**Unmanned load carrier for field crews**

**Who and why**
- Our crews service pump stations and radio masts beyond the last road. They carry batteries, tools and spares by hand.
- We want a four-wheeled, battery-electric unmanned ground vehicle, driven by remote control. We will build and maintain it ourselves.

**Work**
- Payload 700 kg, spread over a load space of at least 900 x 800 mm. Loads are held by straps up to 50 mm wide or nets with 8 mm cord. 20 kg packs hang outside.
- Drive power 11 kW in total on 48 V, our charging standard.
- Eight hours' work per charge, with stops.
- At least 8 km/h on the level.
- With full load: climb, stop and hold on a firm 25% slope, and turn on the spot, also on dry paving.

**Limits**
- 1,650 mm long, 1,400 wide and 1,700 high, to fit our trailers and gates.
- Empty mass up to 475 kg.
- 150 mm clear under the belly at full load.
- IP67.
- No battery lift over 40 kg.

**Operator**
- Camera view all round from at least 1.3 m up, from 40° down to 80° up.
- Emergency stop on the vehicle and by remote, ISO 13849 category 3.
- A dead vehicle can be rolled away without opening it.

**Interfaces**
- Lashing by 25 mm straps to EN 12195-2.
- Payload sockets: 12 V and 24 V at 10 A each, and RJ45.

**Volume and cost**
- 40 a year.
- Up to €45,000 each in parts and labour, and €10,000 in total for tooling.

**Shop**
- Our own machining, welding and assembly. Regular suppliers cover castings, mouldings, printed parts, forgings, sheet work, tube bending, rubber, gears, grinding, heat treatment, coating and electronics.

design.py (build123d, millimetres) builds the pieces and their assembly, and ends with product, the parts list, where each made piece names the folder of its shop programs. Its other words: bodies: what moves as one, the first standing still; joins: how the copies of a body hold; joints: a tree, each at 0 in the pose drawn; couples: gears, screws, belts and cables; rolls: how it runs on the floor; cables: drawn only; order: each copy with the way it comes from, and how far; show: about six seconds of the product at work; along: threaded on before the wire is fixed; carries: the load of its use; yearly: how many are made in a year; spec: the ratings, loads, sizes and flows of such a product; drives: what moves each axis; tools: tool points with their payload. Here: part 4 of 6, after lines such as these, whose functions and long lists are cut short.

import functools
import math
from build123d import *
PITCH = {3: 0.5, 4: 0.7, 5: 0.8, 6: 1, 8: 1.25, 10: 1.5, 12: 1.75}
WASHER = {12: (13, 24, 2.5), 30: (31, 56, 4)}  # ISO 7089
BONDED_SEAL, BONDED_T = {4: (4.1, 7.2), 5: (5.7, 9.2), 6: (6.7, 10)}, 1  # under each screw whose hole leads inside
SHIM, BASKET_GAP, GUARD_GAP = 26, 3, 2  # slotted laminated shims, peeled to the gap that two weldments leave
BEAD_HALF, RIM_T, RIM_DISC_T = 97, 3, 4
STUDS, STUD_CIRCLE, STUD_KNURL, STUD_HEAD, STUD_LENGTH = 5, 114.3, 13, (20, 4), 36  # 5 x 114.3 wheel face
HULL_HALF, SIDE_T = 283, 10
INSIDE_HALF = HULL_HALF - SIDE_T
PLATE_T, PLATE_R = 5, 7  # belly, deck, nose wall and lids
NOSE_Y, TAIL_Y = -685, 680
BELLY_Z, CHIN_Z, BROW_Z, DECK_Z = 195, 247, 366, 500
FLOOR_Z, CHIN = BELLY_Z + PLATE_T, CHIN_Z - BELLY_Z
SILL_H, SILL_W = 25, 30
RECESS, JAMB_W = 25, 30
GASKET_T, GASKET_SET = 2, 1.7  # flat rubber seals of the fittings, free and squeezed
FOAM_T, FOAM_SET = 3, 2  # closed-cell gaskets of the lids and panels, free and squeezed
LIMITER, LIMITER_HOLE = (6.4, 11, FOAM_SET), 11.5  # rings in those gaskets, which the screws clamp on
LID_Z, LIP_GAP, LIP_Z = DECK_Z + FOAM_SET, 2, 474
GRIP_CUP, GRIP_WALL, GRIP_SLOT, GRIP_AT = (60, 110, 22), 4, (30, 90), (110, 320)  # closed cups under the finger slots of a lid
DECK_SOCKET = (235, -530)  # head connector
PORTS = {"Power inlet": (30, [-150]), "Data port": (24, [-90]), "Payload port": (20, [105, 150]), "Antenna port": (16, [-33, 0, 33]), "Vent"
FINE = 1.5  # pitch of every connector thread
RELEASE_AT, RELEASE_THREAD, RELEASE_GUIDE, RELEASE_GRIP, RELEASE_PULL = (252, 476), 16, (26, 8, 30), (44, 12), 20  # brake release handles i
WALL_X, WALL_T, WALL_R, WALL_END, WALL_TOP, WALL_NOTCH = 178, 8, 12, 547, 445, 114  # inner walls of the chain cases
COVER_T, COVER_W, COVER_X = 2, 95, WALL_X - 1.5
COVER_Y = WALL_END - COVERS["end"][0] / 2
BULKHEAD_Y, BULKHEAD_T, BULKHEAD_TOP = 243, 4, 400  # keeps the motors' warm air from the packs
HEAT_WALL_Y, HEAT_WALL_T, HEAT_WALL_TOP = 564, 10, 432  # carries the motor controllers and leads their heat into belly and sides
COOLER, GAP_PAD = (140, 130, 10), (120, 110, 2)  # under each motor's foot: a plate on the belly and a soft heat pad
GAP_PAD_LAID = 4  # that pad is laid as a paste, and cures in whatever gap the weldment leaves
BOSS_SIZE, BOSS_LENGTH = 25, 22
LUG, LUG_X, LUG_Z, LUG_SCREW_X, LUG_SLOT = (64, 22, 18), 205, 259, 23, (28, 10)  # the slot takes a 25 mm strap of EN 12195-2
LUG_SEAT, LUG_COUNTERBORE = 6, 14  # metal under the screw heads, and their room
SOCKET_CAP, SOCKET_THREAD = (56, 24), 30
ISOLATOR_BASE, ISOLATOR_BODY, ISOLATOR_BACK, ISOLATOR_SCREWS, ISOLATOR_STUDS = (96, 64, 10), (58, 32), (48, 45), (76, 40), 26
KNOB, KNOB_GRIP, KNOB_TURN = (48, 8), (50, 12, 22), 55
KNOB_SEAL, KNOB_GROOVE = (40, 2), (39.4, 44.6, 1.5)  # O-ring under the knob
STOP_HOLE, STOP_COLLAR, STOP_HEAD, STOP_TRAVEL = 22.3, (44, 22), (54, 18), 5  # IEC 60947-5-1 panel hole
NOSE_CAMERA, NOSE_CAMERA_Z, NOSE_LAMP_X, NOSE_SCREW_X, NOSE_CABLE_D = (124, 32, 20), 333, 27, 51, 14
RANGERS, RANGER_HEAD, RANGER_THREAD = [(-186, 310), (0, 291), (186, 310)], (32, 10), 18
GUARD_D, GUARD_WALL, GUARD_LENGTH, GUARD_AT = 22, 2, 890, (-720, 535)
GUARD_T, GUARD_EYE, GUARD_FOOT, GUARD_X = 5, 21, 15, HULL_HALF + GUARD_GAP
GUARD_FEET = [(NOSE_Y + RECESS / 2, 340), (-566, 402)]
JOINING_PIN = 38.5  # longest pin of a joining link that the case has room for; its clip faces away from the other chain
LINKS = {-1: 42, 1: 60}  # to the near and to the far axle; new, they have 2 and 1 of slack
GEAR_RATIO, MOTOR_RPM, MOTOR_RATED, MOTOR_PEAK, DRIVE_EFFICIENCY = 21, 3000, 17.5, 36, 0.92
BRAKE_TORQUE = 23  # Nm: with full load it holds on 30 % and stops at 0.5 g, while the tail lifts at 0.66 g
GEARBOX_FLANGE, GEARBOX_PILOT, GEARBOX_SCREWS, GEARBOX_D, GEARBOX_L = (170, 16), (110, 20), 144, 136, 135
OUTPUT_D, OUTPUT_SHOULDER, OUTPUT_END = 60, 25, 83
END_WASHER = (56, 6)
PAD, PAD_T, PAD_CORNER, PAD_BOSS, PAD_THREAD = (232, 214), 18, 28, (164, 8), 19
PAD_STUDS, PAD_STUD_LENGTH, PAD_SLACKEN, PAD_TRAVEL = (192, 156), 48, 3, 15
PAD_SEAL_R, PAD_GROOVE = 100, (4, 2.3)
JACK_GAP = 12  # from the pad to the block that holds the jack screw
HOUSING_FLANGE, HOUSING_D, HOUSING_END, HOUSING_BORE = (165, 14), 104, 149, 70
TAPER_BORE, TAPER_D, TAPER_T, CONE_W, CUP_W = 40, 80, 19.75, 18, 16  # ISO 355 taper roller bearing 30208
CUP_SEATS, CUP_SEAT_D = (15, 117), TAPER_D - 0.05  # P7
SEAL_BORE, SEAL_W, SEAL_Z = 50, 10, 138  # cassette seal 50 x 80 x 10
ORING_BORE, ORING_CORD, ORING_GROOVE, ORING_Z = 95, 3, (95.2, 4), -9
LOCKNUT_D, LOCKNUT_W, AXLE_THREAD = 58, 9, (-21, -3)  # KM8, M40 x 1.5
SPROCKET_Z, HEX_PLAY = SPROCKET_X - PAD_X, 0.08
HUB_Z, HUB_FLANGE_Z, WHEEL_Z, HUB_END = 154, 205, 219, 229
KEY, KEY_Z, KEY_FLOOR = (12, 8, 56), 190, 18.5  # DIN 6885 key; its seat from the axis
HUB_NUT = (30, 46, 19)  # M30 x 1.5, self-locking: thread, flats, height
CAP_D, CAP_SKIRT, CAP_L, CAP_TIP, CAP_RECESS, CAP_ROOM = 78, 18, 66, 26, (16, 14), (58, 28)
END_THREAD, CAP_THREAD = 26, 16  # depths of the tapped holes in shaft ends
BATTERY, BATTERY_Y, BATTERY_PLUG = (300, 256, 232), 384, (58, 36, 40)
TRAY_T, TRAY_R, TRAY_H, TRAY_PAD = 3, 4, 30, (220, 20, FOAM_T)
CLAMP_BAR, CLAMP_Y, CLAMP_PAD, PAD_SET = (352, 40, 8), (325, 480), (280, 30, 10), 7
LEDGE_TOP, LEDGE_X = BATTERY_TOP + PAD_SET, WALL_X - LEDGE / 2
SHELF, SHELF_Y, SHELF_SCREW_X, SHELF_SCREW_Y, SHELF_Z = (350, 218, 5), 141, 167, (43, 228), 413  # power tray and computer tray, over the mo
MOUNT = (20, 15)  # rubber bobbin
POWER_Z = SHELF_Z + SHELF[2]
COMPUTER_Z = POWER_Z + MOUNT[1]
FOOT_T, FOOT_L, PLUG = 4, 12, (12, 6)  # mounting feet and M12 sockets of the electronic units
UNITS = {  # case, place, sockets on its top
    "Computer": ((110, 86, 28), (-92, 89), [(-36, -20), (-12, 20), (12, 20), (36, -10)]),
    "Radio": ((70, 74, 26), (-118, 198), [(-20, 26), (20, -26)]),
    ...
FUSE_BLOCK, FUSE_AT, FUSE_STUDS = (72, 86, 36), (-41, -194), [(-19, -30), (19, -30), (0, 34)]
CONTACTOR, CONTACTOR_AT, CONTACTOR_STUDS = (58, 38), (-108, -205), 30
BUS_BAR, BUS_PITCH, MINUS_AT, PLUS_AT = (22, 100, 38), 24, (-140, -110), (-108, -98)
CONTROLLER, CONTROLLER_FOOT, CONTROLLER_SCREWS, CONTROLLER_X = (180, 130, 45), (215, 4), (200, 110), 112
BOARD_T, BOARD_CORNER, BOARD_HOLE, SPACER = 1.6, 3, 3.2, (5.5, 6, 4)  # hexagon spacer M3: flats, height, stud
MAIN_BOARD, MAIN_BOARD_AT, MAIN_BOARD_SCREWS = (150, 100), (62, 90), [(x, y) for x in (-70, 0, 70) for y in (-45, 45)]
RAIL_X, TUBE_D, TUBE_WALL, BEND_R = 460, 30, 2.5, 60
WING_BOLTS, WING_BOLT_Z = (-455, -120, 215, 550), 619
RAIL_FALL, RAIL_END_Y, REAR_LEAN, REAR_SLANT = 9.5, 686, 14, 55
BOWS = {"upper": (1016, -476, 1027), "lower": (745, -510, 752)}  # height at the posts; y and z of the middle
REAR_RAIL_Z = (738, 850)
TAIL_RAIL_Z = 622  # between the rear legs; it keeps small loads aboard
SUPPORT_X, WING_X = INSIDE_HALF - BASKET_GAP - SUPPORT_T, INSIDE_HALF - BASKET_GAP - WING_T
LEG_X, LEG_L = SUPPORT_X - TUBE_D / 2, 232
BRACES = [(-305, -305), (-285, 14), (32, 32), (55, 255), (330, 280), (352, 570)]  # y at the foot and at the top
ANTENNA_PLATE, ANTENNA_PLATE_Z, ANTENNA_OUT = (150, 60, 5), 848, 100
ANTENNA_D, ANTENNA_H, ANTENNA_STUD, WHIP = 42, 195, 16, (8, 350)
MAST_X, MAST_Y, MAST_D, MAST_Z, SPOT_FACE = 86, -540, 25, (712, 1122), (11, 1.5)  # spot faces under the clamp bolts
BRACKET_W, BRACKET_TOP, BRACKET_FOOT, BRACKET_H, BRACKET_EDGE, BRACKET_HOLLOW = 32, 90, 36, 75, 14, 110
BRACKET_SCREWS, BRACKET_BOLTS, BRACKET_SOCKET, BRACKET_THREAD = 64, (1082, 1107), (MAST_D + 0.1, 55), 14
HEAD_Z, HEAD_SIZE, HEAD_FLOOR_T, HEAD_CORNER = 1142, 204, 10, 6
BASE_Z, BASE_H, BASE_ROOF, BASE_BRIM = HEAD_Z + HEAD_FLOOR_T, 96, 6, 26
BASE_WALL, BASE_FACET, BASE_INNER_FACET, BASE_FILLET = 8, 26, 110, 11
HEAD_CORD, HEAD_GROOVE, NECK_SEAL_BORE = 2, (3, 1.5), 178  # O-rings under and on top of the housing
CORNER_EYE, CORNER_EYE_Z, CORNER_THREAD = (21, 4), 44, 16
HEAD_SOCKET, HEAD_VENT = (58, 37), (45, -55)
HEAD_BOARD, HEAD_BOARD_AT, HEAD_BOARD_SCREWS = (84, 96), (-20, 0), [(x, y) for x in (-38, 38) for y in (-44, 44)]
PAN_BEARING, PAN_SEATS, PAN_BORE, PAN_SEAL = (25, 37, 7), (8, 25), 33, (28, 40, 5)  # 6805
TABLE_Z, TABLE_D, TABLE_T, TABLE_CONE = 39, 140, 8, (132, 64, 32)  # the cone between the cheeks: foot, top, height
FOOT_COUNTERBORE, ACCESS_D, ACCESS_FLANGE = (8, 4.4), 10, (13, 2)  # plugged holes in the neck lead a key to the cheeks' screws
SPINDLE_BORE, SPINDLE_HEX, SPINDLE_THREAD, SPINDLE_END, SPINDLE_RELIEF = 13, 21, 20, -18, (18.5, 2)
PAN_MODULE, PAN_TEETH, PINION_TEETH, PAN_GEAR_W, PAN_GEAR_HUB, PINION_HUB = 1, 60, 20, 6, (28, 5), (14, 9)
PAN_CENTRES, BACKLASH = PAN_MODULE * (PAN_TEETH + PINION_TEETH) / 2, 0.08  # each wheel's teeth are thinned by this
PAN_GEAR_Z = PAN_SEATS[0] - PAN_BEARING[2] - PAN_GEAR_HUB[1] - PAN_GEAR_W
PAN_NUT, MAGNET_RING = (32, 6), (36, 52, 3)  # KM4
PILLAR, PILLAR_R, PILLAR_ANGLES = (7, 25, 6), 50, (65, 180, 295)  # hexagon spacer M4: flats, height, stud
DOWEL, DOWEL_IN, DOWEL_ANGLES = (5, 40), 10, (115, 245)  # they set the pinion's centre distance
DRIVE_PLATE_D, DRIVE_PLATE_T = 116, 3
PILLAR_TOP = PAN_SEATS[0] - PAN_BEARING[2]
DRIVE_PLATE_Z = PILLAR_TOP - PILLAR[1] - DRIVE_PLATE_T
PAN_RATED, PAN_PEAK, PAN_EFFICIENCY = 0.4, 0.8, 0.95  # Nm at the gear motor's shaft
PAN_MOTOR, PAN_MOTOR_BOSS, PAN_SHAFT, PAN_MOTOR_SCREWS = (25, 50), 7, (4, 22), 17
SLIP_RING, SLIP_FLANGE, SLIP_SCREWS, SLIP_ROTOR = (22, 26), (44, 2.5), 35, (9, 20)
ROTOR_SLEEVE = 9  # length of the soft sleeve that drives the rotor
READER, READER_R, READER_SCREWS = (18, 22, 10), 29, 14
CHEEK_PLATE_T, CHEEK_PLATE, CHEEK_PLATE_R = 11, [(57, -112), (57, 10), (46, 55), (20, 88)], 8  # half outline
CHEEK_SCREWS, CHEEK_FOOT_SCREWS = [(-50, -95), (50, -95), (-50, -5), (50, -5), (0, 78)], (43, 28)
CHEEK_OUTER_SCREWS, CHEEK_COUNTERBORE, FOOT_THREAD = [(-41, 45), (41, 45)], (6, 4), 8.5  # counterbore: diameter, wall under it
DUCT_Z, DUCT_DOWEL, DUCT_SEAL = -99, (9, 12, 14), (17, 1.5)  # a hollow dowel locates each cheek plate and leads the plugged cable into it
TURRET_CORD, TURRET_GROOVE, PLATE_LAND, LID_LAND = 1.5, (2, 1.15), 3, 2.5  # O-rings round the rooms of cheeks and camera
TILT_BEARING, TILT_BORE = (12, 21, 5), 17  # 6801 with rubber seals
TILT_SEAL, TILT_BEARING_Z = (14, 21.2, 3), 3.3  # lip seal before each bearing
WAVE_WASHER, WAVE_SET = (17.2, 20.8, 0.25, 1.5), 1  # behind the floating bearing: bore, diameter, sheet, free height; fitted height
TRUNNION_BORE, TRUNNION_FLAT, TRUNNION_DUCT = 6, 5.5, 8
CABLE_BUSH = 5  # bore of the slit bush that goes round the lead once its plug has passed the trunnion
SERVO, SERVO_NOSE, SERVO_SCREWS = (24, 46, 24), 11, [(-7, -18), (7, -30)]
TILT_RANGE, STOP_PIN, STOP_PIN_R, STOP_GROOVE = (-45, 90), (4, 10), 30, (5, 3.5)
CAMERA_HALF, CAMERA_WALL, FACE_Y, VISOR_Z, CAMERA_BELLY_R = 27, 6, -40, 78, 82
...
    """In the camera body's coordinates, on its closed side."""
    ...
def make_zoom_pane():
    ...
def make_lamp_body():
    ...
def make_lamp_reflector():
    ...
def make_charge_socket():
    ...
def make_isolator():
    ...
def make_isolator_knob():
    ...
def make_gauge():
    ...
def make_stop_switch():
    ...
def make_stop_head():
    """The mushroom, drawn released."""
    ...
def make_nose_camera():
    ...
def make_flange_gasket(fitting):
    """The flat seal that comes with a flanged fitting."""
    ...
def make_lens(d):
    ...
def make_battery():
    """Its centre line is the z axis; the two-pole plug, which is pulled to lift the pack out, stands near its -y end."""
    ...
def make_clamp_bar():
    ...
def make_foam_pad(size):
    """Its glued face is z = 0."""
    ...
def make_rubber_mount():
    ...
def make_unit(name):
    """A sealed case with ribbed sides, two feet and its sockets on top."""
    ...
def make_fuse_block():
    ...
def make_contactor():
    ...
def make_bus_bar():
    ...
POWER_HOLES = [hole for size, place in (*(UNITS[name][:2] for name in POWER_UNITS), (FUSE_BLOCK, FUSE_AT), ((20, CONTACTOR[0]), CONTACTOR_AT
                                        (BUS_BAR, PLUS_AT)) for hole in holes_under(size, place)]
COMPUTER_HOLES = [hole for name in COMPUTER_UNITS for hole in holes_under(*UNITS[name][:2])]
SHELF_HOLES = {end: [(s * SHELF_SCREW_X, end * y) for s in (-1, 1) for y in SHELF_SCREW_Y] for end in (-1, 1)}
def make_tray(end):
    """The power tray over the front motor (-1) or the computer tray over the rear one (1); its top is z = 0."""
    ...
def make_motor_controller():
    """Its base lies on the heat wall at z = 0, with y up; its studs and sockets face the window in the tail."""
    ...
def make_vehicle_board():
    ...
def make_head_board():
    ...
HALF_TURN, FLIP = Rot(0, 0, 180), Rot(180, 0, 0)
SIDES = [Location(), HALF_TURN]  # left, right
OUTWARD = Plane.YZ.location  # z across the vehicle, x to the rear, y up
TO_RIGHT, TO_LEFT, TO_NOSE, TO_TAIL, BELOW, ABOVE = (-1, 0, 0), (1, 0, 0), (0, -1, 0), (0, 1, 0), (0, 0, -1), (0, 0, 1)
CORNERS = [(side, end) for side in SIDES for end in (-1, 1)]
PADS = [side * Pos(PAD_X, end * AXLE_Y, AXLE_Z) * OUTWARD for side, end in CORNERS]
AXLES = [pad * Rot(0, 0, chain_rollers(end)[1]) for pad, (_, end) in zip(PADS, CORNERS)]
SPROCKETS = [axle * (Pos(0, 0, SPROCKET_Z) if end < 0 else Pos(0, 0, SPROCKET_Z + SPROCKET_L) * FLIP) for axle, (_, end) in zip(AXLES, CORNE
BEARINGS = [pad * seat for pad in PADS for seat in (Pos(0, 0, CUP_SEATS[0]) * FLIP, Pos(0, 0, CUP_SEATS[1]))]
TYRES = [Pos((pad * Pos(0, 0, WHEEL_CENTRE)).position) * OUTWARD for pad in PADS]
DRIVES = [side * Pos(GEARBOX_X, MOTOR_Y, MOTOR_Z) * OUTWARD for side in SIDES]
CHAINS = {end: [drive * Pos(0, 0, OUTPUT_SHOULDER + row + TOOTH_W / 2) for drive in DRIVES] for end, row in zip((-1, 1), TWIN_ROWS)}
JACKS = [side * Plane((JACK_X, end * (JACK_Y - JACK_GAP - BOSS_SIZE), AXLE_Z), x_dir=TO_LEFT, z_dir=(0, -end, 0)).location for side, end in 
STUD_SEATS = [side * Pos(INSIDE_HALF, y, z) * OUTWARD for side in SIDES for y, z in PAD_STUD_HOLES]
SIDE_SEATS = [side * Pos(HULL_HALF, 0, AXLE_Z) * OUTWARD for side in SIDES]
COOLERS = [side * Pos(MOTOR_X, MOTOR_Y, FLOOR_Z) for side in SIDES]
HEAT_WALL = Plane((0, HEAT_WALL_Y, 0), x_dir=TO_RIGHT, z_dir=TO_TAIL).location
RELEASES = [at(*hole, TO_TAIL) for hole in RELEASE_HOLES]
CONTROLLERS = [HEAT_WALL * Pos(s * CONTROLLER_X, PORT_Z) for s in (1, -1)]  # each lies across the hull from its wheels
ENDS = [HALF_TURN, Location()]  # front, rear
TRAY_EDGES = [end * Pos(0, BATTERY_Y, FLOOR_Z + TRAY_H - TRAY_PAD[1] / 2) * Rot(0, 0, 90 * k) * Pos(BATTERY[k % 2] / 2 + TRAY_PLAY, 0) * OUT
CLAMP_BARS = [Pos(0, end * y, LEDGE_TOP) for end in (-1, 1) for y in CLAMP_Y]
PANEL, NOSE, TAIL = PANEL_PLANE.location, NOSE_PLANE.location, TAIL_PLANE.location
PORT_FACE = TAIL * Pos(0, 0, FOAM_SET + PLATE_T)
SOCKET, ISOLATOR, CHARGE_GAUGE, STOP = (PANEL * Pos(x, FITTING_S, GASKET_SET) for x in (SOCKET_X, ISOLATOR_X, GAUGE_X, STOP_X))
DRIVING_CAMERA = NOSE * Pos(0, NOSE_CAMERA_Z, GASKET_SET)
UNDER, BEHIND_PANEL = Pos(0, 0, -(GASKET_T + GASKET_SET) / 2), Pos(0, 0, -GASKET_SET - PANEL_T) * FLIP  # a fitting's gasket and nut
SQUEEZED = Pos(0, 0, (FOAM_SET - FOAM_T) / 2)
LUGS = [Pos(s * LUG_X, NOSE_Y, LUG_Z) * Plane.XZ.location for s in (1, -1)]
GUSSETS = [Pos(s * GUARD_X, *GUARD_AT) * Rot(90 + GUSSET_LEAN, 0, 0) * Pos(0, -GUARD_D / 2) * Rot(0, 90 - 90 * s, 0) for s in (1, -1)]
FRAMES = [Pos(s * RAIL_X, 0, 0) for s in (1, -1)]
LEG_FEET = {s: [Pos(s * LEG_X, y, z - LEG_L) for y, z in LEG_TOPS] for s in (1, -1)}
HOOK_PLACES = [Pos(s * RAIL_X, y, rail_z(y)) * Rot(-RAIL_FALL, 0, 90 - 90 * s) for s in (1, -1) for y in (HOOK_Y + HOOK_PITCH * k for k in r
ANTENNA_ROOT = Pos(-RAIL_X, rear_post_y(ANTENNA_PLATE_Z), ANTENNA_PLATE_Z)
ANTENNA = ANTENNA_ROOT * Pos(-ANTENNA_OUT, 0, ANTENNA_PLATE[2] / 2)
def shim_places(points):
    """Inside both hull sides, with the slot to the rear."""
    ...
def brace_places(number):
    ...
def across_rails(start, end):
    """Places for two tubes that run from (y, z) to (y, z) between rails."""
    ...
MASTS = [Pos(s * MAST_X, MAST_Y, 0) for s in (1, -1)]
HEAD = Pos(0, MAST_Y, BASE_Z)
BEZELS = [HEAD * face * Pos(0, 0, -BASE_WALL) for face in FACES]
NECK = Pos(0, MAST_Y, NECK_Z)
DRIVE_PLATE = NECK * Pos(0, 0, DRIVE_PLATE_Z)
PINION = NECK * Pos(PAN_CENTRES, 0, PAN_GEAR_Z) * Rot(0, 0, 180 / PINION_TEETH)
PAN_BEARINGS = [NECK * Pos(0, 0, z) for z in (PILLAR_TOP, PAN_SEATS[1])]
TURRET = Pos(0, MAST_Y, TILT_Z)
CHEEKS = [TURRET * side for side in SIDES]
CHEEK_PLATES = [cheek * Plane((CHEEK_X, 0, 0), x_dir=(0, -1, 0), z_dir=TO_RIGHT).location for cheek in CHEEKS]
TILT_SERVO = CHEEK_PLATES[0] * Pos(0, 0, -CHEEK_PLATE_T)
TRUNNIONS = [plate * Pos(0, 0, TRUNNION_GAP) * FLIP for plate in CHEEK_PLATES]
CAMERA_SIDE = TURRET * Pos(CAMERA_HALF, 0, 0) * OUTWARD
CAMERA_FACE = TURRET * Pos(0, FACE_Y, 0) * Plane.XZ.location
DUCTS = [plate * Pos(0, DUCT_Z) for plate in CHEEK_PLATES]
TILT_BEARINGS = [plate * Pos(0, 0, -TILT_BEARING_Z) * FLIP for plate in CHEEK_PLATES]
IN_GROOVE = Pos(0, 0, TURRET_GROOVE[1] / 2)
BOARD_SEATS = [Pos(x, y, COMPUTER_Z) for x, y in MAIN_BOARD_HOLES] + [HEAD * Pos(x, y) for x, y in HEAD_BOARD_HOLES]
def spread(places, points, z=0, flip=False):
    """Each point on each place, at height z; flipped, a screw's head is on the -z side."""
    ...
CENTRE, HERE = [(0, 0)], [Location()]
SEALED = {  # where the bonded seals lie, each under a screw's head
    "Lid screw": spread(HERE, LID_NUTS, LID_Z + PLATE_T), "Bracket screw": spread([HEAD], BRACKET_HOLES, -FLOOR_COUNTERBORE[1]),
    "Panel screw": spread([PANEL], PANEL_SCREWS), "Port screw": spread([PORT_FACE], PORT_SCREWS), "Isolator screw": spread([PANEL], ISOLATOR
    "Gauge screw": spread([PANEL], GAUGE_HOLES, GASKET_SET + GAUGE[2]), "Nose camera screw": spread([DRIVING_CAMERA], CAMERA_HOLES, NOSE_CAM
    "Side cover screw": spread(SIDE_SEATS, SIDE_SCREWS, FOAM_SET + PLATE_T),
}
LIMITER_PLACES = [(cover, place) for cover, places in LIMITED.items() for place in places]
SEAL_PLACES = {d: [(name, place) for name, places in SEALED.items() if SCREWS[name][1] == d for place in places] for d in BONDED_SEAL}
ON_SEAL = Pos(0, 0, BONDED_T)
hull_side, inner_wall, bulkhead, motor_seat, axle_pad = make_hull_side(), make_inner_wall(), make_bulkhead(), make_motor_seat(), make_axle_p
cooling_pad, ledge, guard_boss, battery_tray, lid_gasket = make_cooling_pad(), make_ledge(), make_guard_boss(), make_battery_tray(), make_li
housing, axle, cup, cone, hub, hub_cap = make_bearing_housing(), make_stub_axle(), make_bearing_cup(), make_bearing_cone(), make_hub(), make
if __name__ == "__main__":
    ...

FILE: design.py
    tyre, rim, stud, axle_sprocket, twin_sprocket = make_tyre(), make_rim(), make_stud(WHEEL_Z - HUB_FLANGE_Z, STUD_LENGTH), make_axle_sprocket(), make_twin_sprocket()
    chains, braces = {end: make_chain(end) for end in LINKS}, [make_brace(n) for n in range(len(BRACES) + 1)]
    hook, leg, cheek, bezel, side_camera = make_hook(), make_leg(), make_cheek(), make_camera_bezel(), make_side_camera()
    assembly = Compound(children=[
        Location() * make_belly(),  # Belly-1
        *[Pos(x, 0, 0) * OUTWARD * hull_side for x in (INSIDE_HALF, -HULL_HALF)],  # Hull side
        Location() * make_deck(),  # Deck-1
        Pos(0, NOSE_Y, CHIN_Z) * make_sill(),  # Sill-1
        Pos(INSIDE_HALF - JAMB_W / 2, NOSE_Y + RECESS / 2, CHIN_Z + SILL_H) * make_jamb(1),  # Left jamb-1
        Pos(JAMB_W / 2 - INSIDE_HALF, NOSE_Y + RECESS / 2, CHIN_Z + SILL_H) * make_jamb(-1),  # Right jamb-1
        NOSE * make_nose_wall(),  # Nose wall-1
        *[side * inner_wall for side in SIDES],  # Inner wall
        *[end * Pos(0, BULKHEAD_Y + BULKHEAD_T, FLOOR_Z) * Plane.XZ.location * bulkhead for end in ENDS],  # Bulkhead
        HEAT_WALL * Pos(0, 0, -HEAT_WALL_T) * make_heat_wall(),  # Heat wall-1
        Plane.XZ.location * make_deck_beam(),  # Deck beam-1
        *[drive * motor_seat for drive in DRIVES],  # Motor seat
        *[place * make_tensioner_bracket() for place in JACKS],  # Tensioner bracket
        *[place * make_stud(SIDE_T, PAD_STUD_LENGTH) for place in STUD_SEATS],  # Pad stud
        *[place * cooling_pad for place in COOLERS],  # Cooling pad
        *[end * Pos(s * LEDGE_X, LEDGE_MIDDLE, LEDGE_TOP) * ledge for end in ENDS for s in (1, -1)],  # Ledge
        *[side * Pos(LEDGE_X, end * y, SHELF_Z) * make_tray_boss() for side in SIDES for end in (-1, 1) for y in SHELF_SCREW_Y],  # Tray boss
        *[Plane((s * INSIDE_HALF, *GUARD_FEET[1]), x_dir=(0, 1, 0), z_dir=(s, 0, 0)).location * guard_boss for s in (1, -1)],  # Guard boss
        *[end * Pos(0, BATTERY_Y, FLOOR_Z) * battery_tray for end in ENDS],  # Battery tray
        *[p * make_clinch_nut() for p in spread(HERE, LID_NUTS, DECK_Z - PLATE_T, flip=True)],  # Lid nut
        *[end * Pos(0, 0, DECK_Z) * SQUEEZED * lid_gasket for end in ENDS],  # Lid gasket
        HALF_TURN * Pos(0, 0, LID_Z) * make_front_lid(),  # Front lid-1
        Pos(0, 0, LID_Z) * make_rear_lid(),  # Rear lid-1
        *[end * Pos(s * GRIP_AT[0], GRIP_AT[1], LID_Z) * make_grip_cup() for end in ENDS for s in (1, -1)],  # Grip cup
        *[p * ON_SEAL * make_screw("Lid screw") for p in SEALED["Lid screw"]],  # Lid screw
        *[p * make_ring(*LIMITER) for _, p in LIMITER_PLACES],  # Limiter ring
        *[p * make_bonded_seal(4) for _, p in SEAL_PLACES[4]],  # Bonded seal M4
        *[p * make_bonded_seal(5) for _, p in SEAL_PLACES[5]],  # Bonded seal M5
        *[p * make_bonded_seal(6) for _, p in SEAL_PLACES[6]],  # Bonded seal M6

        SLOPE_PLANE.location * SQUEEZED * make_panel_gasket(),  # Panel gasket-1
        PANEL * make_switch_panel(),  # Switch panel-1
        *[p * ON_SEAL * make_screw("Panel screw") for p in SEALED["Panel screw"]],  # Panel screw
        SOCKET * make_charge_socket(),  # Charge socket-1
        SOCKET * UNDER * make_ring(SOCKET_THREAD, SOCKET_CAP[0] - 6, GASKET_T),  # Socket gasket-1
        SOCKET * BEHIND_PANEL * make_hex_nut(SOCKET_THREAD, 36, 6),  # Socket nut-1
        ISOLATOR * make_isolator(),  # Isolator-1
        ISOLATOR * Pos(0, 0, ISOLATOR_BODY[1]) * Rot(0, 0, KNOB_TURN) * make_isolator_knob(),  # Isolator knob-1
        ISOLATOR * Pos(0, 0, ISOLATOR_BODY[1] - (KNOB_GROOVE[2] - 0.1) / 2) * make_oring(*KNOB_SEAL),  # Isolator O ring-1
        *[p * ON_SEAL * make_screw("Isolator screw") for p in SEALED["Isolator screw"]],  # Isolator screw
        ISOLATOR * UNDER * make_flange_gasket("Isolator"),  # Isolator gasket-1
        CHARGE_GAUGE * make_gauge(),  # Charge gauge-1
        *[p * ON_SEAL * make_screw("Gauge screw") for p in SEALED["Gauge screw"]],  # Gauge screw
        CHARGE_GAUGE * UNDER * make_flange_gasket("Gauge"),  # Gauge gasket-1
        STOP * make_stop_switch(),  # Stop switch-1
        STOP * Pos(0, 0, STOP_COLLAR[1] + STOP_TRAVEL) * make_stop_head(),  # Stop mushroom-1
        STOP * UNDER * make_ring(22, STOP_COLLAR[0] + 6, GASKET_T),  # Stop gasket-1
        STOP * BEHIND_PANEL * make_hex_nut(22, 27, 6),  # Stop nut-1
        DRIVING_CAMERA * make_nose_camera(),  # Driving camera-1
        DRIVING_CAMERA * UNDER * make_flange_gasket("Camera"),  # Camera gasket-1
        *[p * make_lens(17) for p in spread([DRIVING_CAMERA], [(-NOSE_LAMP_X, 0), (NOSE_LAMP_X, 0)], NOSE_CAMERA[2] - 2)],  # Driving lamp
        DRIVING_CAMERA * Pos(0, 0, NOSE_CAMERA[2] - 3) * make_lens(20),  # Driving lens-1
        *[p * ON_SEAL * make_screw("Nose camera screw") for p in SEALED["Nose camera screw"]],  # Nose camera screw
        *[p * make_round_sensor(RANGER_THREAD, *RANGER_HEAD) for p in spread([NOSE], RANGERS)],  # Range sensor
        TAIL * SQUEEZED * make_port_gasket(),  # Port gasket-1
        TAIL * Pos(0, 0, FOAM_SET) * make_port_plate(),  # Port plate-1
        *[p * ON_SEAL * make_screw("Port screw") for p in SEALED["Port screw"]],  # Port screw
        *[PORT_FACE * Pos(x, 0) * make_port(PORTS["Power inlet"][0]) for x in PORTS["Power inlet"][1]],  # Power inlet
        *[PORT_FACE * Pos(x, 0) * make_port(PORTS["Data port"][0]) for x in PORTS["Data port"][1]],  # Data port
        *[PORT_FACE * Pos(x, 0) * make_port(PORTS["Payload port"][0]) for x in PORTS["Payload port"][1]],  # Payload port
        *[PORT_FACE * Pos(x, 0) * make_port(PORTS["Antenna port"][0]) for x in PORTS["Antenna port"][1]],  # Antenna port
        *[p * make_vent() for p in (PORT_FACE * Pos(*PORTS["Vent"][1], 0), HEAD * Pos(*HEAD_VENT, -HEAD_FLOOR_T) * FLIP)],  # Vent
        *[p * make_port(CORNER_THREAD) for p in (Pos(*DECK_SOCKET, DECK_Z), HEAD * Pos(*HEAD_SOCKET, -HEAD_FLOOR_T) * FLIP)],  # Head connector
        *[place * make_release_guide() for place in RELEASES],  # Release guide
        *[place * make_release_handle() for place in RELEASES],  # Release handle
        *[place * Pos(0, 0, -PLATE_T) * FLIP * make_hex_nut(RELEASE_THREAD, 22, 6) for place in RELEASES],  # Release nut

        *[place * make_lug() for place in LUGS],  # Lug
        *[p * make_screw("Lug screw") for p in spread(LUGS, [(-LUG_SCREW_X, 0), (LUG_SCREW_X, 0)], LUG_SEAT)],  # Lug screw
        Pos(0, *GUARD_AT) * OUTWARD * make_guard_bar(),  # Guard bar-1
        *[Pos(x, 0, 0) * OUTWARD * make_guard_bracket() for x in (GUARD_X, -GUARD_X - GUARD_T)],  # Guard bracket
        *[place * make_guard_gusset() for place in GUSSETS],  # Guard gusset
        *[at(s * GUARD_LENGTH / 2, *GUARD_AT, (s, 0, 0)) * make_tube_plug(GUARD_D, GUARD_D - 2 * GUARD_WALL) for s in (1, -1)],  # Guard plug
        *[Plane((s * HULL_HALF, *foot), x_dir=ABOVE, z_dir=(s, 0, 0)).location * make_shim(8, GUARD_GAP) for s in (1, -1) for foot in GUARD_FEET],  # Guard shim
        *[at(s * (GUARD_X + GUARD_T), *foot, (s, 0, 0)) * make_screw("Guard screw") for s in (1, -1) for foot in GUARD_FEET],  # Guard screw

        *[pad * axle_pad for pad in PADS],  # Axle pad
        *[pad * Pos(0, 0, PAD_GROOVE[1] / 2 - PAD_T) * cord_along(pad_seal_outline(), ORING_CORD) for pad in PADS],  # Pad O ring
        *[p * make_ring(*WASHER[12]) for p in spread(STUD_SEATS, CENTRE, SIDE_T + PAD_T)],  # Pad washer
        *[p * make_nut("Pad nut") for p in spread(STUD_SEATS, CENTRE, SIDE_T + PAD_T + WASHER[12][2])],  # Pad nut
        *[p * make_screw("Tensioner screw") for p in spread(JACKS, CENTRE, SCREWS["Tensioner screw"][2] - BOSS_SIZE - JACK_GAP)],  # Tensioner screw
        *[pad * housing for pad in PADS],  # Bearing housing
        *[pad * Pos(0, 0, ORING_Z) * make_oring(ORING_BORE, ORING_CORD) for pad in PADS],  # Housing O ring
        *[p * make_screw("Housing screw") for p in spread(PADS, HOUSING_HOLES, HOUSING_FLANGE[1])],  # Housing screw
        *[place * cup for place in BEARINGS],  # Bearing cup
        *[place * cone for place in BEARINGS],  # Bearing cone
        *[pad * Pos(0, 0, SEAL_Z) * make_ring(SEAL_BORE, TAPER_D, SEAL_W, 0.5) for pad in PADS],  # Axle seal
        *[place * axle for place in AXLES],  # Stub axle
        *[place * Pos(0, 0, CUP_SEATS[0] - TAPER_T - LOCKNUT_W) * make_slotted_nut(TAPER_BORE, LOCKNUT_D, LOCKNUT_W) for place in AXLES],  # Axle locknut
        *[place * axle_sprocket for place in SPROCKETS],  # Axle sprocket
        *[place * Pos(0, 0, SPROCKET_Z - END_WASHER[1]) * make_end_washer() for place in AXLES],  # End washer
        *[p * make_screw("Axle screw") for p in spread(AXLES, CENTRE, SPROCKET_Z - END_WASHER[1], flip=True)],  # Axle screw
        *[place * Pos(KEY_FLOOR, 0, KEY_Z) * make_key() for place in AXLES],  # Key
        *[place * hub for place in AXLES],  # Hub
        *[p * stud for p in spread(AXLES, STUD_HOLES, HUB_FLANGE_Z)],  # Wheel stud
        *[place * Pos(0, 0, HUB_END) * make_ring(*WASHER[30]) for place in AXLES],  # Hub washer
        *[place * Pos(0, 0, NUT_Z) * make_hex_nut(*HUB_NUT) for place in AXLES],  # Hub nut
        *[place * Pos(0, 0, HUB_END) * hub_cap for place in AXLES],  # Hub cap
        *[p * make_screw("Cap screw") for p in spread(AXLES, CENTRE, HUB_END + CAP_L - CAP_RECESS[1])],  # Cap screw
        *[place * Pos(0, 0, WHEEL_CENTRE) * rim for place in AXLES],  # Rim
        *[place * tyre for place in TYRES],  # Tyre
        *[p * make_nut("Wheel nut") for p in spread(AXLES, STUD_HOLES, WHEEL_Z + RIM_DISC_T)],  # Wheel nut

        *[drive * make_gearbox_case() for drive in DRIVES],  # Gearbox case
        *[drive * make_gearbox_output() for drive in DRIVES],  # Gearbox output
        *[drive * make_gearbox_sun() for drive in DRIVES],  # Gearbox sun
        *[drive * make_motor_stator() for drive in DRIVES],  # Motor stator
        *[drive * make_motor_rotor() for drive in DRIVES],  # Motor rotor
        *[drive * make_brake_body() for drive in DRIVES],  # Brake body
        *[drive * Pos(0, 0, MOTOR_END - 10.2) * make_ring(20, 116, 10) for drive in DRIVES],  # Brake disc
        *[drive * make_encoder() for drive in DRIVES],  # Motor encoder
        *[place * Pos(0, 0, COOLER[2] + GAP_PAD[2]) * make_foam_pad(GAP_PAD) for place in COOLERS],  # Gap pad
        *[p * make_screw("Gearbox screw") for p in spread(DRIVES, corners_of(GEARBOX_SCREWS, GEARBOX_SCREWS), -GEARBOX_FLANGE[1], flip=True)],  # Gearbox screw
        *[drive * Pos(0, 0, OUTPUT_SHOULDER) * twin_sprocket for drive in DRIVES],  # Twin sprocket
        *[drive * Pos(0, 0, OUTPUT_END + 1) * make_end_washer() for drive in DRIVES],  # End washer
        *[p * make_screw("Sprocket screw") for p in spread(DRIVES, CENTRE, OUTPUT_END + 1 + END_WASHER[1])],  # Sprocket screw
        *[place * chains[-1] for place in CHAINS[-1]],  # Short chain
        *[place * chains[1] for place in CHAINS[1]],  # Long chain
        *[place * SQUEEZED * make_side_gasket() for place in SIDE_SEATS],  # Side gasket
        *[place * Pos(0, 0, FOAM_SET) * make_side_cover() for place in SIDE_SEATS],  # Side cover
        *[p * ON_SEAL * make_screw("Side cover screw") for p in SEALED["Side cover screw"]],  # Side cover screw
        *[side * Pos(COVER_X, end * COVER_Y, WALL_TOP) * make_chain_cover("end") for side, end in CORNERS],  # End chain cover
        *[side * Pos(COVER_X, 0, WALL_TOP) * make_chain_cover("middle") for side in SIDES],  # Middle chain cover
        *[p * make_screw("Cover screw") for p in spread(SIDES, [(WALL_X + WALL_T / 2, y) for y in COVER_HOLES], WALL_TOP + COVER_T)],  # Cover screw

        *[place * make_motor_controller() for place in CONTROLLERS],  # Motor controller
        *[p * make_screw("Controller screw") for p in spread(CONTROLLERS, corners_of(*CONTROLLER_SCREWS), CONTROLLER_FOOT[1])],  # Controller screw
        *[end * Pos(0, BATTERY_Y, FLOOR_Z + TRAY_T) * make_battery() for end in ENDS],  # Battery
        *[place * make_clamp_bar() for place in CLAMP_BARS],  # Clamp bar
        *[place * make_foam_pad(CLAMP_PAD) for place in CLAMP_BARS],  # Clamp pad
        *[place * make_foam_pad(TRAY_PAD) for place in TRAY_EDGES],  # Tray pad
        *[p * make_screw("Clamp bar screw") for p in spread(CLAMP_BARS, [(-LEDGE_X, 0), (LEDGE_X, 0)], CLAMP_BAR[2])],  # Clamp bar screw
        Pos(0, 0, POWER_Z) * make_tray(-1),  # Power tray-1
        Pos(0, 0, COMPUTER_Z) * make_tray(1),  # Computer tray-1
        *[p * make_rubber_mount() for p in spread(HERE, SHELF_HOLES[1], SHELF_Z)],  # Rubber mount
        *[p * make_screw("Tray screw") for p in spread(HERE, SHELF_HOLES[-1], POWER_Z) + spread(HERE, SHELF_HOLES[1], COMPUTER_Z)],  # Tray screw
        Pos(*FUSE_AT, POWER_Z) * make_fuse_block(),  # Fuse block-1
        Pos(*CONTACTOR_AT, POWER_Z) * make_contactor(),  # Contactor-1
        *[Pos(*place, POWER_Z) * make_bus_bar() for place in (MINUS_AT, PLUS_AT)],  # Bus bar
        Pos(*UNITS["Converter 24 V"][1], POWER_Z) * make_unit("Converter 24 V"),  # Converter 24 V-1
        Pos(*UNITS["Converter 12 V"][1], POWER_Z) * make_unit("Converter 12 V"),  # Converter 12 V-1
        Pos(*UNITS["Branch fuses"][1], POWER_Z) * make_unit("Branch fuses"),  # Branch fuses-1
        Pos(*UNITS["Control converter"][1], POWER_Z) * make_unit("Control converter"),  # Control converter-1
        Pos(*UNITS["Inlet diode"][1], POWER_Z) * make_unit("Inlet diode"),  # Inlet diode-1
        Pos(*UNITS["Payload fuses"][1], POWER_Z) * make_unit("Payload fuses"),  # Payload fuses-1
        Pos(*UNITS["Computer"][1], COMPUTER_Z) * make_unit("Computer"),  # Computer-1
        Pos(*UNITS["Radio"][1], COMPUTER_Z) * make_unit("Radio"),  # Radio-1
        Pos(*UNITS["Network switch"][1], COMPUTER_Z) * make_unit("Network switch"),  # Network switch-1
        Pos(*UNITS["Navigation unit"][1], COMPUTER_Z) * make_unit("Navigation unit"),  # Navigation unit-1
        Pos(*UNITS["Stop receiver"][1], COMPUTER_Z) * make_unit("Stop receiver"),  # Stop receiver-1
        Pos(*UNITS["Safety relay"][1], COMPUTER_Z) * make_unit("Safety relay"),  # Safety relay-1
        *[p * make_screw("Unit screw") for p in spread(HERE, POWER_HOLES, POWER_Z + FOOT_T) + spread(HERE, COMPUTER_HOLES, COMPUTER_Z + FOOT_T)],  # Unit screw
        *[place * make_spacer(3, *SPACER) for place in BOARD_SEATS],  # Board spacer
        Pos(*MAIN_BOARD_AT, COMPUTER_Z + SPACER[1]) * make_vehicle_board(),  # Vehicle board-1
        HEAD * Pos(*HEAD_BOARD_AT, SPACER[1]) * make_head_board(),  # Head board-1
        *[p * make_screw("Board screw") for p in spread(BOARD_SEATS, CENTRE, SPACER[1] + BOARD_T)],  # Board screw

        Location() * make_wing(1),  # Left wing-1
        Location() * make_wing(-1),  # Right wing-1
        *[frame * make_base_rail() for frame in FRAMES],  # Base rail
        *[frame * MITRES["front"].location * make_rail_cap("front") for frame in FRAMES],  # Front rail cap
        *[frame * MITRES["rear"].location * make_rail_cap("rear") for frame in FRAMES],  # Rear rail cap
        *[frame * make_corner_post() for frame in FRAMES],  # Corner post
        *[frame * make_top_rail() for frame in FRAMES],  # Top rail
        *[place * braces[0] for place in brace_places(0)],  # Corner brace
        *[place * braces[1] for place in brace_places(1)],  # Front strut
        *[place * braces[2] for place in brace_places(2)],  # Front diagonal
        *[place * braces[3] for place in brace_places(3)],  # Middle strut
        *[place * braces[4] for place in brace_places(4)],  # Middle diagonal
        *[place * braces[5] for place in brace_places(5)],  # Rear strut
        *[place * braces[6] for place in brace_places(6)],  # Rear diagonal
        *[place * hook for place in HOOK_PLACES],  # Hook
        Location() * make_bowed_rail("upper"),  # Upper front rail-1
        Location() * make_bowed_rail("lower"),  # Lower front rail-1
        *[Pos(-RAIL_X, rear_post_y(z), z) * Rot(-REAR_LEAN, 0, 0) * make_rear_rail() for z in REAR_RAIL_Z],  # Rear rail
        *[place * make_upright("front") for place in across_rails(*UPRIGHT_ENDS["front"])],  # Front upright
        *[place * make_upright("rear") for place in across_rails(*UPRIGHT_ENDS["rear"])],  # Rear upright
        *[place * leg for y, z in LEG_TOPS for place in across_rails((y, z), (y, 0))],  # Leg
        Pos(-LEG_X, LEG_TOPS[1][0], TAIL_RAIL_Z) * make_tail_rail(),  # Tail rail-1
        *[place * make_support(1) for place in LEG_FEET[1]],  # Left support
        *[place * make_support(-1) for place in LEG_FEET[-1]],  # Right support
        *[place * make_shim(10, BASKET_GAP) for place in shim_places(SUPPORT_HOLES)],  # Support shim
        *[at(s * SUPPORT_X, y, z, (-s, 0, 0)) * make_screw("Support bolt") for s in (1, -1) for y, z in SUPPORT_HOLES],  # Support bolt
        *[at(s * HULL_HALF, y, z, (s, 0, 0)) * make_nut("Support nut") for s in (1, -1) for y, z in SUPPORT_HOLES],  # Support nut
        *[place * make_shim(8, BASKET_GAP) for place in shim_places([(y, WING_BOLT_Z) for y in WING_BOLTS])],  # Wing shim
        *[at(s * WING_X, y, WING_BOLT_Z, (-s, 0, 0)) * make_screw("Wing bolt") for s in (1, -1) for y in WING_BOLTS],  # Wing bolt
        *[at(s * HULL_HALF, y, WING_BOLT_Z, (s, 0, 0)) * make_nut("Wing locknut") for s in (1, -1) for y in WING_BOLTS],  # Wing locknut
        ANTENNA_ROOT * make_antenna_plate(),  # Antenna plate-1
        ANTENNA * make_antenna_base(),  # Antenna base-1
        ANTENNA * make_antenna_whip(),  # Antenna whip-1
        ANTENNA * Pos(0, 0, -ANTENNA_PLATE[2]) * FLIP * make_hex_nut(ANTENNA_STUD, 24, 8),  # Antenna nut-1

        *[mast * Pos(0, 0, MAST_Z[0]) * make_mast_post() for mast in MASTS],  # Mast post
        *[mast * Pos(0, 0, BOWS["lower"][2]) * make_mast_clamp("lower") for mast in MASTS],  # Lower clamp
        *[mast * Pos(0, 0, BOWS["upper"][2]) * make_mast_clamp("upper") for mast in MASTS],  # Upper clamp
        *[Pos(s * MAST_X, *BOWS[which][1:]) * make_clamp_cap() for which in ("lower", "upper") for s in (1, -1)],  # Clamp cap
        *[mast * at(0, SPOT_FACE[1] - MAST_D / 2, z, TO_NOSE) * make_screw("Lower clamp bolt") for mast in MASTS for z in CLAMP_BOLT_Z[:2]],  # Lower clamp bolt

        *[mast * at(0, SPOT_FACE[1] - MAST_D / 2, z, TO_NOSE) * make_screw("Upper clamp bolt") for mast in MASTS for z in CLAMP_BOLT_Z[2:]],  # Upper clamp bolt
        *[mast * Pos(0, 0, HEAD_Z) * make_head_bracket() for mast in MASTS],  # Head bracket
        *[at(s * (MAST_X + BRACKET_W / 2), MAST_Y, z, (s, 0, 0)) * make_screw("Bracket bolt") for s in (1, -1) for z in BRACKET_BOLTS],  # Bracket bolt
        *[at(s * (MAST_X - BRACKET_W / 2), MAST_Y, z, (-s, 0, 0)) * make_nut("Bracket nut") for s in (1, -1) for z in BRACKET_BOLTS],  # Bracket nut
        HEAD * make_head_floor(),  # Head floor-1
        *[p * ON_SEAL * make_screw("Bracket screw") for p in SEALED["Bracket screw"]],  # Bracket screw
        HEAD * Pos(0, 0, -HEAD_GROOVE[1] / 2) * cord_along(floor_seal_outline(), HEAD_CORD),  # Floor O ring-1
        HEAD * make_sensor_housing(),  # Sensor housing-1
        *[p * make_screw("Base screw") for p in spread([HEAD], BASE_HOLES, -HEAD_FLOOR_T, flip=True)],  # Base screw
        *[place * bezel for place in BEZELS],  # Camera bezel
        *[place * side_camera for place in BEZELS],  # Side camera
        *[place * make_led_lenses() for place in BEZELS],  # Infrared lenses
        *[place * make_side_pane() for place in BEZELS],  # Side camera pane
        *[p * make_screw("Bezel screw") for p in spread(BEZELS, BEZEL_HOLES, BASE_WALL)],  # Bezel screw
        *[HEAD * facet * make_round_sensor(CORNER_THREAD, *CORNER_EYE) for facet in FACETS],  # Corner sensor

        NECK * Pos(0, 0, -HEAD_GROOVE[1] / 2) * make_oring(NECK_SEAL_BORE, HEAD_CORD),  # Neck O ring-1
        NECK * make_neck(),  # Neck-1
        *[p * make_screw("Neck screw") for p in spread([NECK], NECK_HOLES, -BASE_ROOF, flip=True)],  # Neck screw
        *[place * make_outer_ring(*PAN_BEARING) for place in PAN_BEARINGS],  # Pan bearing outer
        *[place * make_inner_ring(*PAN_BEARING) for place in PAN_BEARINGS],  # Pan bearing inner
        NECK * Pos(0, 0, PAN_SEATS[0]) * make_pan_spacer(),  # Pan spacer-1
        NECK * Pos(0, 0, PAN_SEAL_Z) * make_ring(*PAN_SEAL, 0.3),  # Pan seal-1
        *[p * make_dowel(*DOWEL) for p in spread([NECK], DOWEL_HOLES, PILLAR_TOP + DOWEL_IN, flip=True)],  # Dowel
        *[p * make_access_plug() for p in spread([NECK], FOOT_HOLES, PILLAR_TOP)],  # Access plug
        NECK * make_turntable(),  # Turntable-1
        NECK * Pos(0, 0, PAN_GEAR_Z) * make_pan_gear(),  # Pan gear-1
        NECK * Pos(0, 0, PAN_GEAR_Z - PAN_NUT[1]) * make_slotted_nut(SPINDLE_THREAD, *PAN_NUT),  # Pan locknut-1
        NECK * Pos(0, 0, PAN_GEAR_Z - MAGNET_RING[2]) * make_ring(*MAGNET_RING),  # Encoder ring-1
        *[p * make_spacer(4, *PILLAR) for p in spread([NECK], PILLAR_HOLES, PILLAR_TOP, flip=True)],  # Pillar
        DRIVE_PLATE * make_drive_plate(),  # Drive plate-1
        *[p * make_screw("Pillar screw") for p in spread([DRIVE_PLATE], PILLAR_HOLES, flip=True)],  # Pillar screw
        DRIVE_PLATE * Pos(PAN_CENTRES, 0) * make_pan_motor(),  # Pan motor-1
        PINION * Pos(0, 0, DRIVE_PLATE_Z - PAN_GEAR_Z) * make_pan_motor_shaft(),  # Pan motor shaft-1
        *[p * make_screw("Pan motor screw") for p in spread([DRIVE_PLATE], PAN_MOTOR_HOLES, DRIVE_PLATE_T)],  # Pan motor screw
        PINION * make_pan_pinion(),  # Pan pinion-1
        PINION * at(PAN_SHAFT[0] / 2 - 0.5 + 4, 0, -PINION_HUB[1] / 2, TO_LEFT) * make_set_screw(),  # Set screw-1
        DRIVE_PLATE * make_slip_ring_stator(),  # Slip ring stator-1
        DRIVE_PLATE * make_slip_ring_rotor(),  # Slip ring rotor-1
        NECK * Pos(0, 0, SPINDLE_END + 1) * make_ring(SLIP_ROTOR[0] - 0.2, SPINDLE_BORE + 0.2, ROTOR_SLEEVE, 0.5),  # Rotor sleeve-1
        *[p * make_screw("Slip ring screw") for p in spread([DRIVE_PLATE], SLIP_HOLES, -SLIP_FLANGE[1], flip=True)],  # Slip ring screw
        DRIVE_PLATE * Pos(-READER_R, 0, DRIVE_PLATE_T) * make_read_head(),  # Read head-1
        *[p * make_screw("Reader screw") for p in spread([DRIVE_PLATE], READER_HOLES, flip=True)],  # Reader screw

        *[place * cheek for place in CHEEKS],  # Cheek
        *[p * make_screw("Foot screw") for p in spread([NECK], FOOT_HOLES, TABLE_Z + FOOT_COUNTERBORE[1], flip=True)],  # Foot screw
        CHEEK_PLATES[0] * make_cheek_plate(True),  # Servo plate-1
        CHEEK_PLATES[1] * make_cheek_plate(False),  # Idler plate-1
        *[place * Pos(0, 0, -CHEEK_PLATE_T) * IN_GROOVE * cord_along(plate_seal_outline(), TURRET_CORD) for place in CHEEK_PLATES],  # Plate O ring
        *[p * make_screw("Plate screw") for p in spread(CHEEK_PLATES, CHEEK_SCREWS) + spread(CHEEK_PLATES[:1], SERVO_SCREWS)],  # Plate screw
        *[place * at(CHEEK_SEAT_X, y, z, TO_LEFT) * make_screw("Cheek screw") for place in CHEEKS for y, z in CHEEK_OUTER_SCREWS],  # Cheek screw
        *[place * Pos(0, 0, -DUCT_DOWEL[2] / 2) * make_ring(*DUCT_DOWEL, 0.5) for place in DUCTS],  # Hollow dowel
        *[place * Pos(0, 0, -DUCT_SEAL[1] / 2) * make_oring(DUCT_D, HEAD_CORD) for place in DUCTS],  # Duct O ring
        *[place * make_outer_ring(*TILT_BEARING) for place in TILT_BEARINGS],  # Tilt bearing outer
        *[place * make_inner_ring(*TILT_BEARING) for place in TILT_BEARINGS],  # Tilt bearing inner
        *[place * FLIP * make_ring(*TILT_SEAL, 0.3) for place in CHEEK_PLATES],  # Tilt seal
        CHEEK_PLATES[1] * Pos(0, 0, (WAVE_SET - WAVE_WASHER[3]) / 2 - tilt_seat(False)[1]) * make_wave_washer(),  # Wave washer-1
        TILT_SERVO * make_tilt_servo(),  # Tilt servo-1
        TILT_SERVO * make_tilt_servo_shaft(),  # Tilt servo shaft-1
        TURRET * make_camera_body(),  # Camera body-1
        CAMERA_SIDE * make_camera_lid(),  # Camera lid-1
        CAMERA_SIDE * Pos(0, 0, -CAMERA_WALL) * IN_GROOVE * cord_along(lid_seal_outline(), TURRET_CORD),  # Camera O ring-1
        *[p * make_screw("Turret screw") for p in spread([CAMERA_SIDE], CAMERA_LID_SCREWS) + [TURRET * at(-CAMERA_HALF, y, ZOOM_Z, TO_RIGHT) for y in ZOOM_SCREWS]],  # Turret screw
        TRUNNIONS[0] * make_trunnion(),  # Trunnion-1
        TRUNNIONS[1] * make_hollow_trunnion(),  # Hollow trunnion-1
        TRUNNIONS[1] * Pos(0, 0, -CAMERA_WALL) * make_ring(CABLE_BUSH, TRUNNION_DUCT + 0.2, CAMERA_WALL + TRUNNION_END, 0.5),  # Cable bush-1
        TURRET * at(CAMERA_WALL - CAMERA_HALF, STOP_PIN_R, 0, TO_RIGHT) * make_dowel(*STOP_PIN),  # Stop pin-1
        TURRET * make_zoom_camera(),  # Zoom camera-1
        CAMERA_FACE * Pos(0, ZOOM_Z) * make_zoom_pane(),  # Zoom pane-1
        *[CAMERA_FACE * Pos(0, z) * make_lamp_body() for z in LAMP_Z],  # Lamp
        *[CAMERA_FACE * Pos(0, z) * make_lamp_reflector() for z in LAMP_Z],  # Lamp reflector
    ])


# ================================================================ product
TAN, CREAM, BLACK = "#c9bd7c paint", "#e9dfca paint", "#17181a paint"
SHEET, BAR, STEEL, EPDM = "aluminium 5052-H32", "aluminium 6061-T6", "mild steel S235", "rubber EPDM"
BRACE_NAMES = ["Corner brace", "Front strut", "Front diagonal", "Middle strut", "Middle diagonal", "Rear strut", "Rear diagonal"]
MADE = [  # material, finish, pieces
    (SHEET, TAN, ["Belly", "Hull side", "Deck", "Nose wall", "Inner wall", "Bulkhead", "Heat wall", "Deck beam", "Cooling pad", "Battery tray", "Front lid", "Rear lid", "Switch panel",
                  "Port plate", "Side cover", "Left wing", "Right wing", "Left support", "Right support", "Antenna plate", "Front rail cap", "Rear rail cap"]),
    (SHEET, "aluminium", ["End chain cover", "Middle chain cover", "Clamp bar", "Power tray", "Computer tray", "Drive plate"]),
    (BAR, TAN, ["Sill", "Left jamb", "Right jamb", "Motor seat", "Axle pad", "Tensioner bracket", "Ledge", "Tray boss", "Guard boss", "Grip cup", "Base rail", "Corner post",
                "Top rail", *BRACE_NAMES, "Hook", "Upper front rail", "Lower front rail", "Rear rail", "Tail rail", "Front upright", "Rear upright", "Leg"]),
    (BAR, CREAM, ["Head floor", "Sensor housing", "Camera bezel", "Neck", "Turntable", "Cheek", "Servo plate", "Idler plate", "Camera body", "Camera lid"]),
    (BAR, BLACK, ["Bearing housing", "Mast post", "Lower clamp", "Upper clamp", "Clamp cap", "Head bracket"]),
    (BAR, "aluminium", ["Hub cap", "Pan spacer"]),
    (STEEL, BLACK, ["Lug", "Guard bar", "Guard bracket", "Guard gusset"]),
    (STEEL, "zinc steel", ["End washer"]),
    ("steel C45", BLACK, ["Hub"]),
    ("steel C45", "blackened steel", ["Axle sprocket", "Twin sprocket"]),
    ("alloy steel 42CrMo4", "steel", ["Stub axle"]),
    ("stainless steel 303", "stainless steel", ["Pan pinion", "Trunnion", "Hollow trunnion"]),
    ("brass C360", "brass", ["Pan gear"]),
    ("foam", "black rubber", ["Lid gasket", "Panel gasket", "Port gasket", "Side gasket", "Clamp pad", "Tray pad"]),  # closed-cell EPDM sponge
    ("FR4", "#1f6b3a plastic", ["Vehicle board", "Head board"]),
]


def thread(male, d, start, end, pitch=None):
    """Between two points, or two heights on the z axis."""
    start, end = ((0, 0, p) if isinstance(p, (int, float)) else p for p in (start, end))
    return {"male": male, "d": d, "pitch": pitch or PITCH[d], "from": list(start), "to": list(end)}


def bought(name, finish, grams, *threads, material=None):
    return {"bought": name, "finish": finish, "grams": grams, **({"threads": list(threads)} if threads else {}), **({"material": material} if material else {})}


def port(name, d, grams):
    return bought(f"{name}, with O-ring", "#3a3d33 paint", grams, thread(True, d, 0, -12, FINE))


def jam_nut(d, height, grams):
    return bought(f"jam nut M{d} x {FINE}", "zinc steel", grams, thread(False, d, 0, height, FINE))


def spacer(d, flats, height, stud):
    return bought(f"hexagon spacer M{d} x {height}, male and female", "brass", round(flats**2 * height / 160), thread(True, d, 0, -stud),
                  thread(False, d, height, height - min(height - 1, 2 * d)))


DRIVE_UNIT = f"brushless motor 48 V 5.5 kW with planetary gearbox {GEAR_RATIO}:1, splined shaft, {BRAKE_TORQUE} Nm spring brake with hand release, and encoder"
RELEASE_UNIT = "sealed pull handle with twist lock and Bowden cable"
WHEEL, TAPER = "tubeless tyre 24 x 11 - 8 on a steel rim", "taper roller bearing 30208"
ISOLATOR_UNIT, STOP_UNIT = "battery isolator switch 48 V 300 A with detents", "emergency stop button 22 mm, latching, two break contacts 48 V 6 A"
NOSE_UNIT, SIDE_UNIT = "driving camera 12 V with two LED lamps 3 W", "day and night camera module 12 V with three infrared LEDs 1 W"
PAN_UNIT, TILT_UNIT = f"DC gear motor 12 V 25 mm 100:1, {PAN_RATED} Nm", "servo actuator 12 V 1 Nm with absolute encoder"
SLIP_UNIT, LAMP_UNIT, WHIP_UNIT = "capsule slip ring, 12 ways 2 A", "LED lamp 12 V 3 W with reflector", "whip antenna 868 MHz and 2.4 GHz with satellite antenna in its base, three leads"
DARK, GLASS = "#1b1c1e plastic", "#10161f plastic"
BOUGHT = {
    **{name: {"bought": f"{standard} M{d}x{length}"} for name, (standard, d, length) in SCREWS.items()},
    **{name: {"bought": f"ISO7040 M{d}"} for name, d in NUTS.items()},
    "Lid nut": {"bought": "CLINCH M6"}, "Set screw": {"bought": "ISO4026 M3x4"}, "Stop pin": {"bought": "ISO2338 4x10"}, "Dowel": {"bought": "ISO2338 5x40"},
    "Pad washer": {"bought": "ISO7089 M12"}, "Hub washer": bought("hardened washer ISO 7089 M30", "zinc steel", 54, material="steel"),
    **{f"{name} shim": bought(f"slotted laminated shim M{d} x {t}", "aluminium", 4, material="aluminium") for name, d, t in (("Support", 10, BASKET_GAP), ("Wing", 8, BASKET_GAP), ("Guard", 8, GUARD_GAP))},
    **{f"Bonded seal M{d}": bought(f"bonded sealing washer M{d}", "zinc steel", 0.3, material="steel") for d in BONDED_SEAL},
    "Limiter ring": bought("spacer ring 6.4 x 11 x 2", "stainless steel", 1, material="stainless steel 304"),
    **{f"{name} O ring": bought(f"O-ring {size} NBR", "black rubber", grams, material="rubber NBR") for name, size, grams in (
        ("Floor", "218 x 2", 3), ("Neck", "178 x 2", 2), ("Housing", "95 x 3", 3), ("Pad", "206 x 3", 6), ("Plate", "150 x 1.5", 1), ("Camera", "118 x 1.5", 1), ("Duct", "12 x 2", 0.2))},
    "Tyre": bought(WHEEL, "black rubber", 9500, material="rubber"), "Rim": bought(WHEEL, BLACK, 3500, material="steel"),
    "Wheel stud": bought("knurled wheel stud M12 x 36", "blackened steel", 42, thread(True, 12, WHEEL_Z - HUB_FLANGE_Z, STUD_LENGTH)),
    "Pad stud": bought("knurled wheel stud M12 x 48", "blackened steel", 52, thread(True, 12, SIDE_T, PAD_STUD_LENGTH)),
    "Hub nut": bought("all-metal locknut M30 x 1.5, thin", "zinc steel", 165, thread(False, HUB_NUT[0], 0, HUB_NUT[2], FINE)),
    "Bearing cup": bought(TAPER, "steel", 130), "Bearing cone": bought(TAPER, "steel", 290),
    "Axle seal": bought("cassette shaft seal 50 x 80 x 10 NBR", "black rubber", 60, material="rubber NBR"),
    "Axle locknut": bought("self-locking bearing locknut KM8, M40 x 1.5", "steel", 85, thread(False, TAPER_BORE, 0, LOCKNUT_W, FINE)),
    "Access plug": bought("rubber blanking plug 10 x 36", "black rubber", 4, material="rubber NBR"),
    "Gearbox case": bought(DRIVE_UNIT, "#4a4f55 paint", 10500), "Gearbox sun": bought(DRIVE_UNIT, "steel", 600),
    "Gearbox output": bought(DRIVE_UNIT, "steel", 5500, thread(False, 12, OUTPUT_END, OUTPUT_END - END_THREAD)),
    "Motor stator": bought(DRIVE_UNIT, "aluminium", 11000), "Motor rotor": bought(DRIVE_UNIT, "steel", 5200),
    "Brake body": bought(DRIVE_UNIT, "zinc steel", 2800), "Brake disc": bought(DRIVE_UNIT, "#5a4a3a plastic", 300), "Motor encoder": bought(DRIVE_UNIT, DARK, 100),
    "Gap pad": bought(f"form-in-place thermal gap pad, two-part filler 5 W/mK, laid {GAP_PAD_LAID} thick", "#8a8f98 plastic", 90, material="silicone"),
    "Release guide": bought(RELEASE_UNIT, "stainless steel", 55, thread(True, RELEASE_THREAD, 0, -RELEASE_GUIDE[2], FINE)),
    "Release handle": bought(RELEASE_UNIT, "#d8b422 plastic", 40), "Release nut": jam_nut(RELEASE_THREAD, 6, 10),
    "Key": bought("parallel key DIN 6885 A 12 x 8 x 56", "steel", 40),
    "Short chain": bought(f"roller chain 16B-1, greased, 42 links, with a joining link {JOINING_PIN} wide at most", "blackened steel", 2880),
    "Long chain": bought(f"roller chain 16B-1, greased, 60 links, with a joining link {JOINING_PIN} wide at most", "blackened steel", 4110),
    "Motor controller": bought("brushless motor controller 48 V 300 A, CAN, two-channel safe torque off", "aluminium", 2500),
    "Battery": bought("lithium iron phosphate battery pack 48 V 3.3 kWh with protection board and thermistors", "#2b3038 paint", 36000),
    "Rubber mount": bought("rubber bobbin mount 20 x 15, M6 male and female", "black rubber", 15, thread(True, 6, 0, -6), thread(False, 6, MOUNT[1], MOUNT[1] - 8)),
    "Fuse block": bought("fuse holder with two fuses 58 V 150 A", DARK, 450), "Contactor": bought("sealed contactor 48 V 350 A with precharge circuit and mirror contact, coil 24 V 2 W", DARK, 430),
    "Bus bar": bought("insulated bus bar 400 A, four M8 studs", DARK, 380), "Branch fuses": bought("fuse box with five fuses 58 V: 5, 10, 10, 30 and 30 A", DARK, 140),
    "Control converter": bought("isolated converter 48 V to 24 V 200 W, fused", "aluminium", 380), "Inlet diode": bought("ideal diode module 80 V 40 A", "aluminium", 90),
    "Payload fuses": bought("electronic fuse, two channels 12 to 24 V, limits and trips at 10 A", DARK, 90),
    "Safety relay": bought("safety relay 24 V, ISO 13849 category 3, two two-channel inputs, monitored reset, outputs 6 A", "#d8b422 plastic", 220),
    "Converter 24 V": bought("isolated converter 48 V to 24 V 240 W, fused", "aluminium", 380),
    "Converter 12 V": bought("isolated converter 48 V to 12 V 240 W, fused", "aluminium", 380),
    "Computer": bought("fanless computer 12 V 20 W", "#34373b paint", 600), "Radio": bought("mesh radio 12 V 8 W", "#4b5238 paint", 300),
    "Network switch": bought("network switch and video encoder 12 V 5 W", "#34373b paint", 250),
    "Navigation unit": bought("satellite and inertial receiver 12 V 2 W", "#b23a22 paint", 110), "Stop receiver": bought("remote stop receiver 24 V 1 W, two channels and start key", "#d8b422 plastic", 110),
    "Board spacer": spacer(3, *SPACER), "Pillar": spacer(4, *PILLAR),
    "Charge socket": bought("capped charging socket 48 V 30 A with pilot contact", DARK, 120, thread(True, SOCKET_THREAD, 0, -28, FINE)), "Socket nut": jam_nut(SOCKET_THREAD, 6, 20),
    "Isolator": bought(ISOLATOR_UNIT, DARK, 380), "Isolator knob": bought(ISOLATOR_UNIT, "#c0281e plastic", 30),
    "Isolator O ring": bought(ISOLATOR_UNIT, "black rubber", 1, material="rubber NBR"),
    **{f"{name} gasket": bought(f"flat seal for the {name.lower()}", "black rubber", 4, material=EPDM) for name in ("Socket", "Isolator", "Gauge", "Stop", "Camera")},
    "Charge gauge": bought("battery charge display 24 V, CAN", DARK, 60),
    "Stop switch": bought(STOP_UNIT, DARK, 70, thread(True, 22, 0, -18, FINE)), "Stop mushroom": bought(STOP_UNIT, "#d0231c plastic", 25), "Stop nut": jam_nut(22, 6, 12),
    "Driving camera": bought(NOSE_UNIT, BLACK, 190), "Driving lamp": bought(NOSE_UNIT, "#c8ccd0 plastic", 2), "Driving lens": bought(NOSE_UNIT, GLASS, 3),
    "Range sensor": bought("ultrasonic range sensor M18, 24 V, with O-ring", DARK, 40, thread(True, RANGER_THREAD, 0, -24, FINE)),
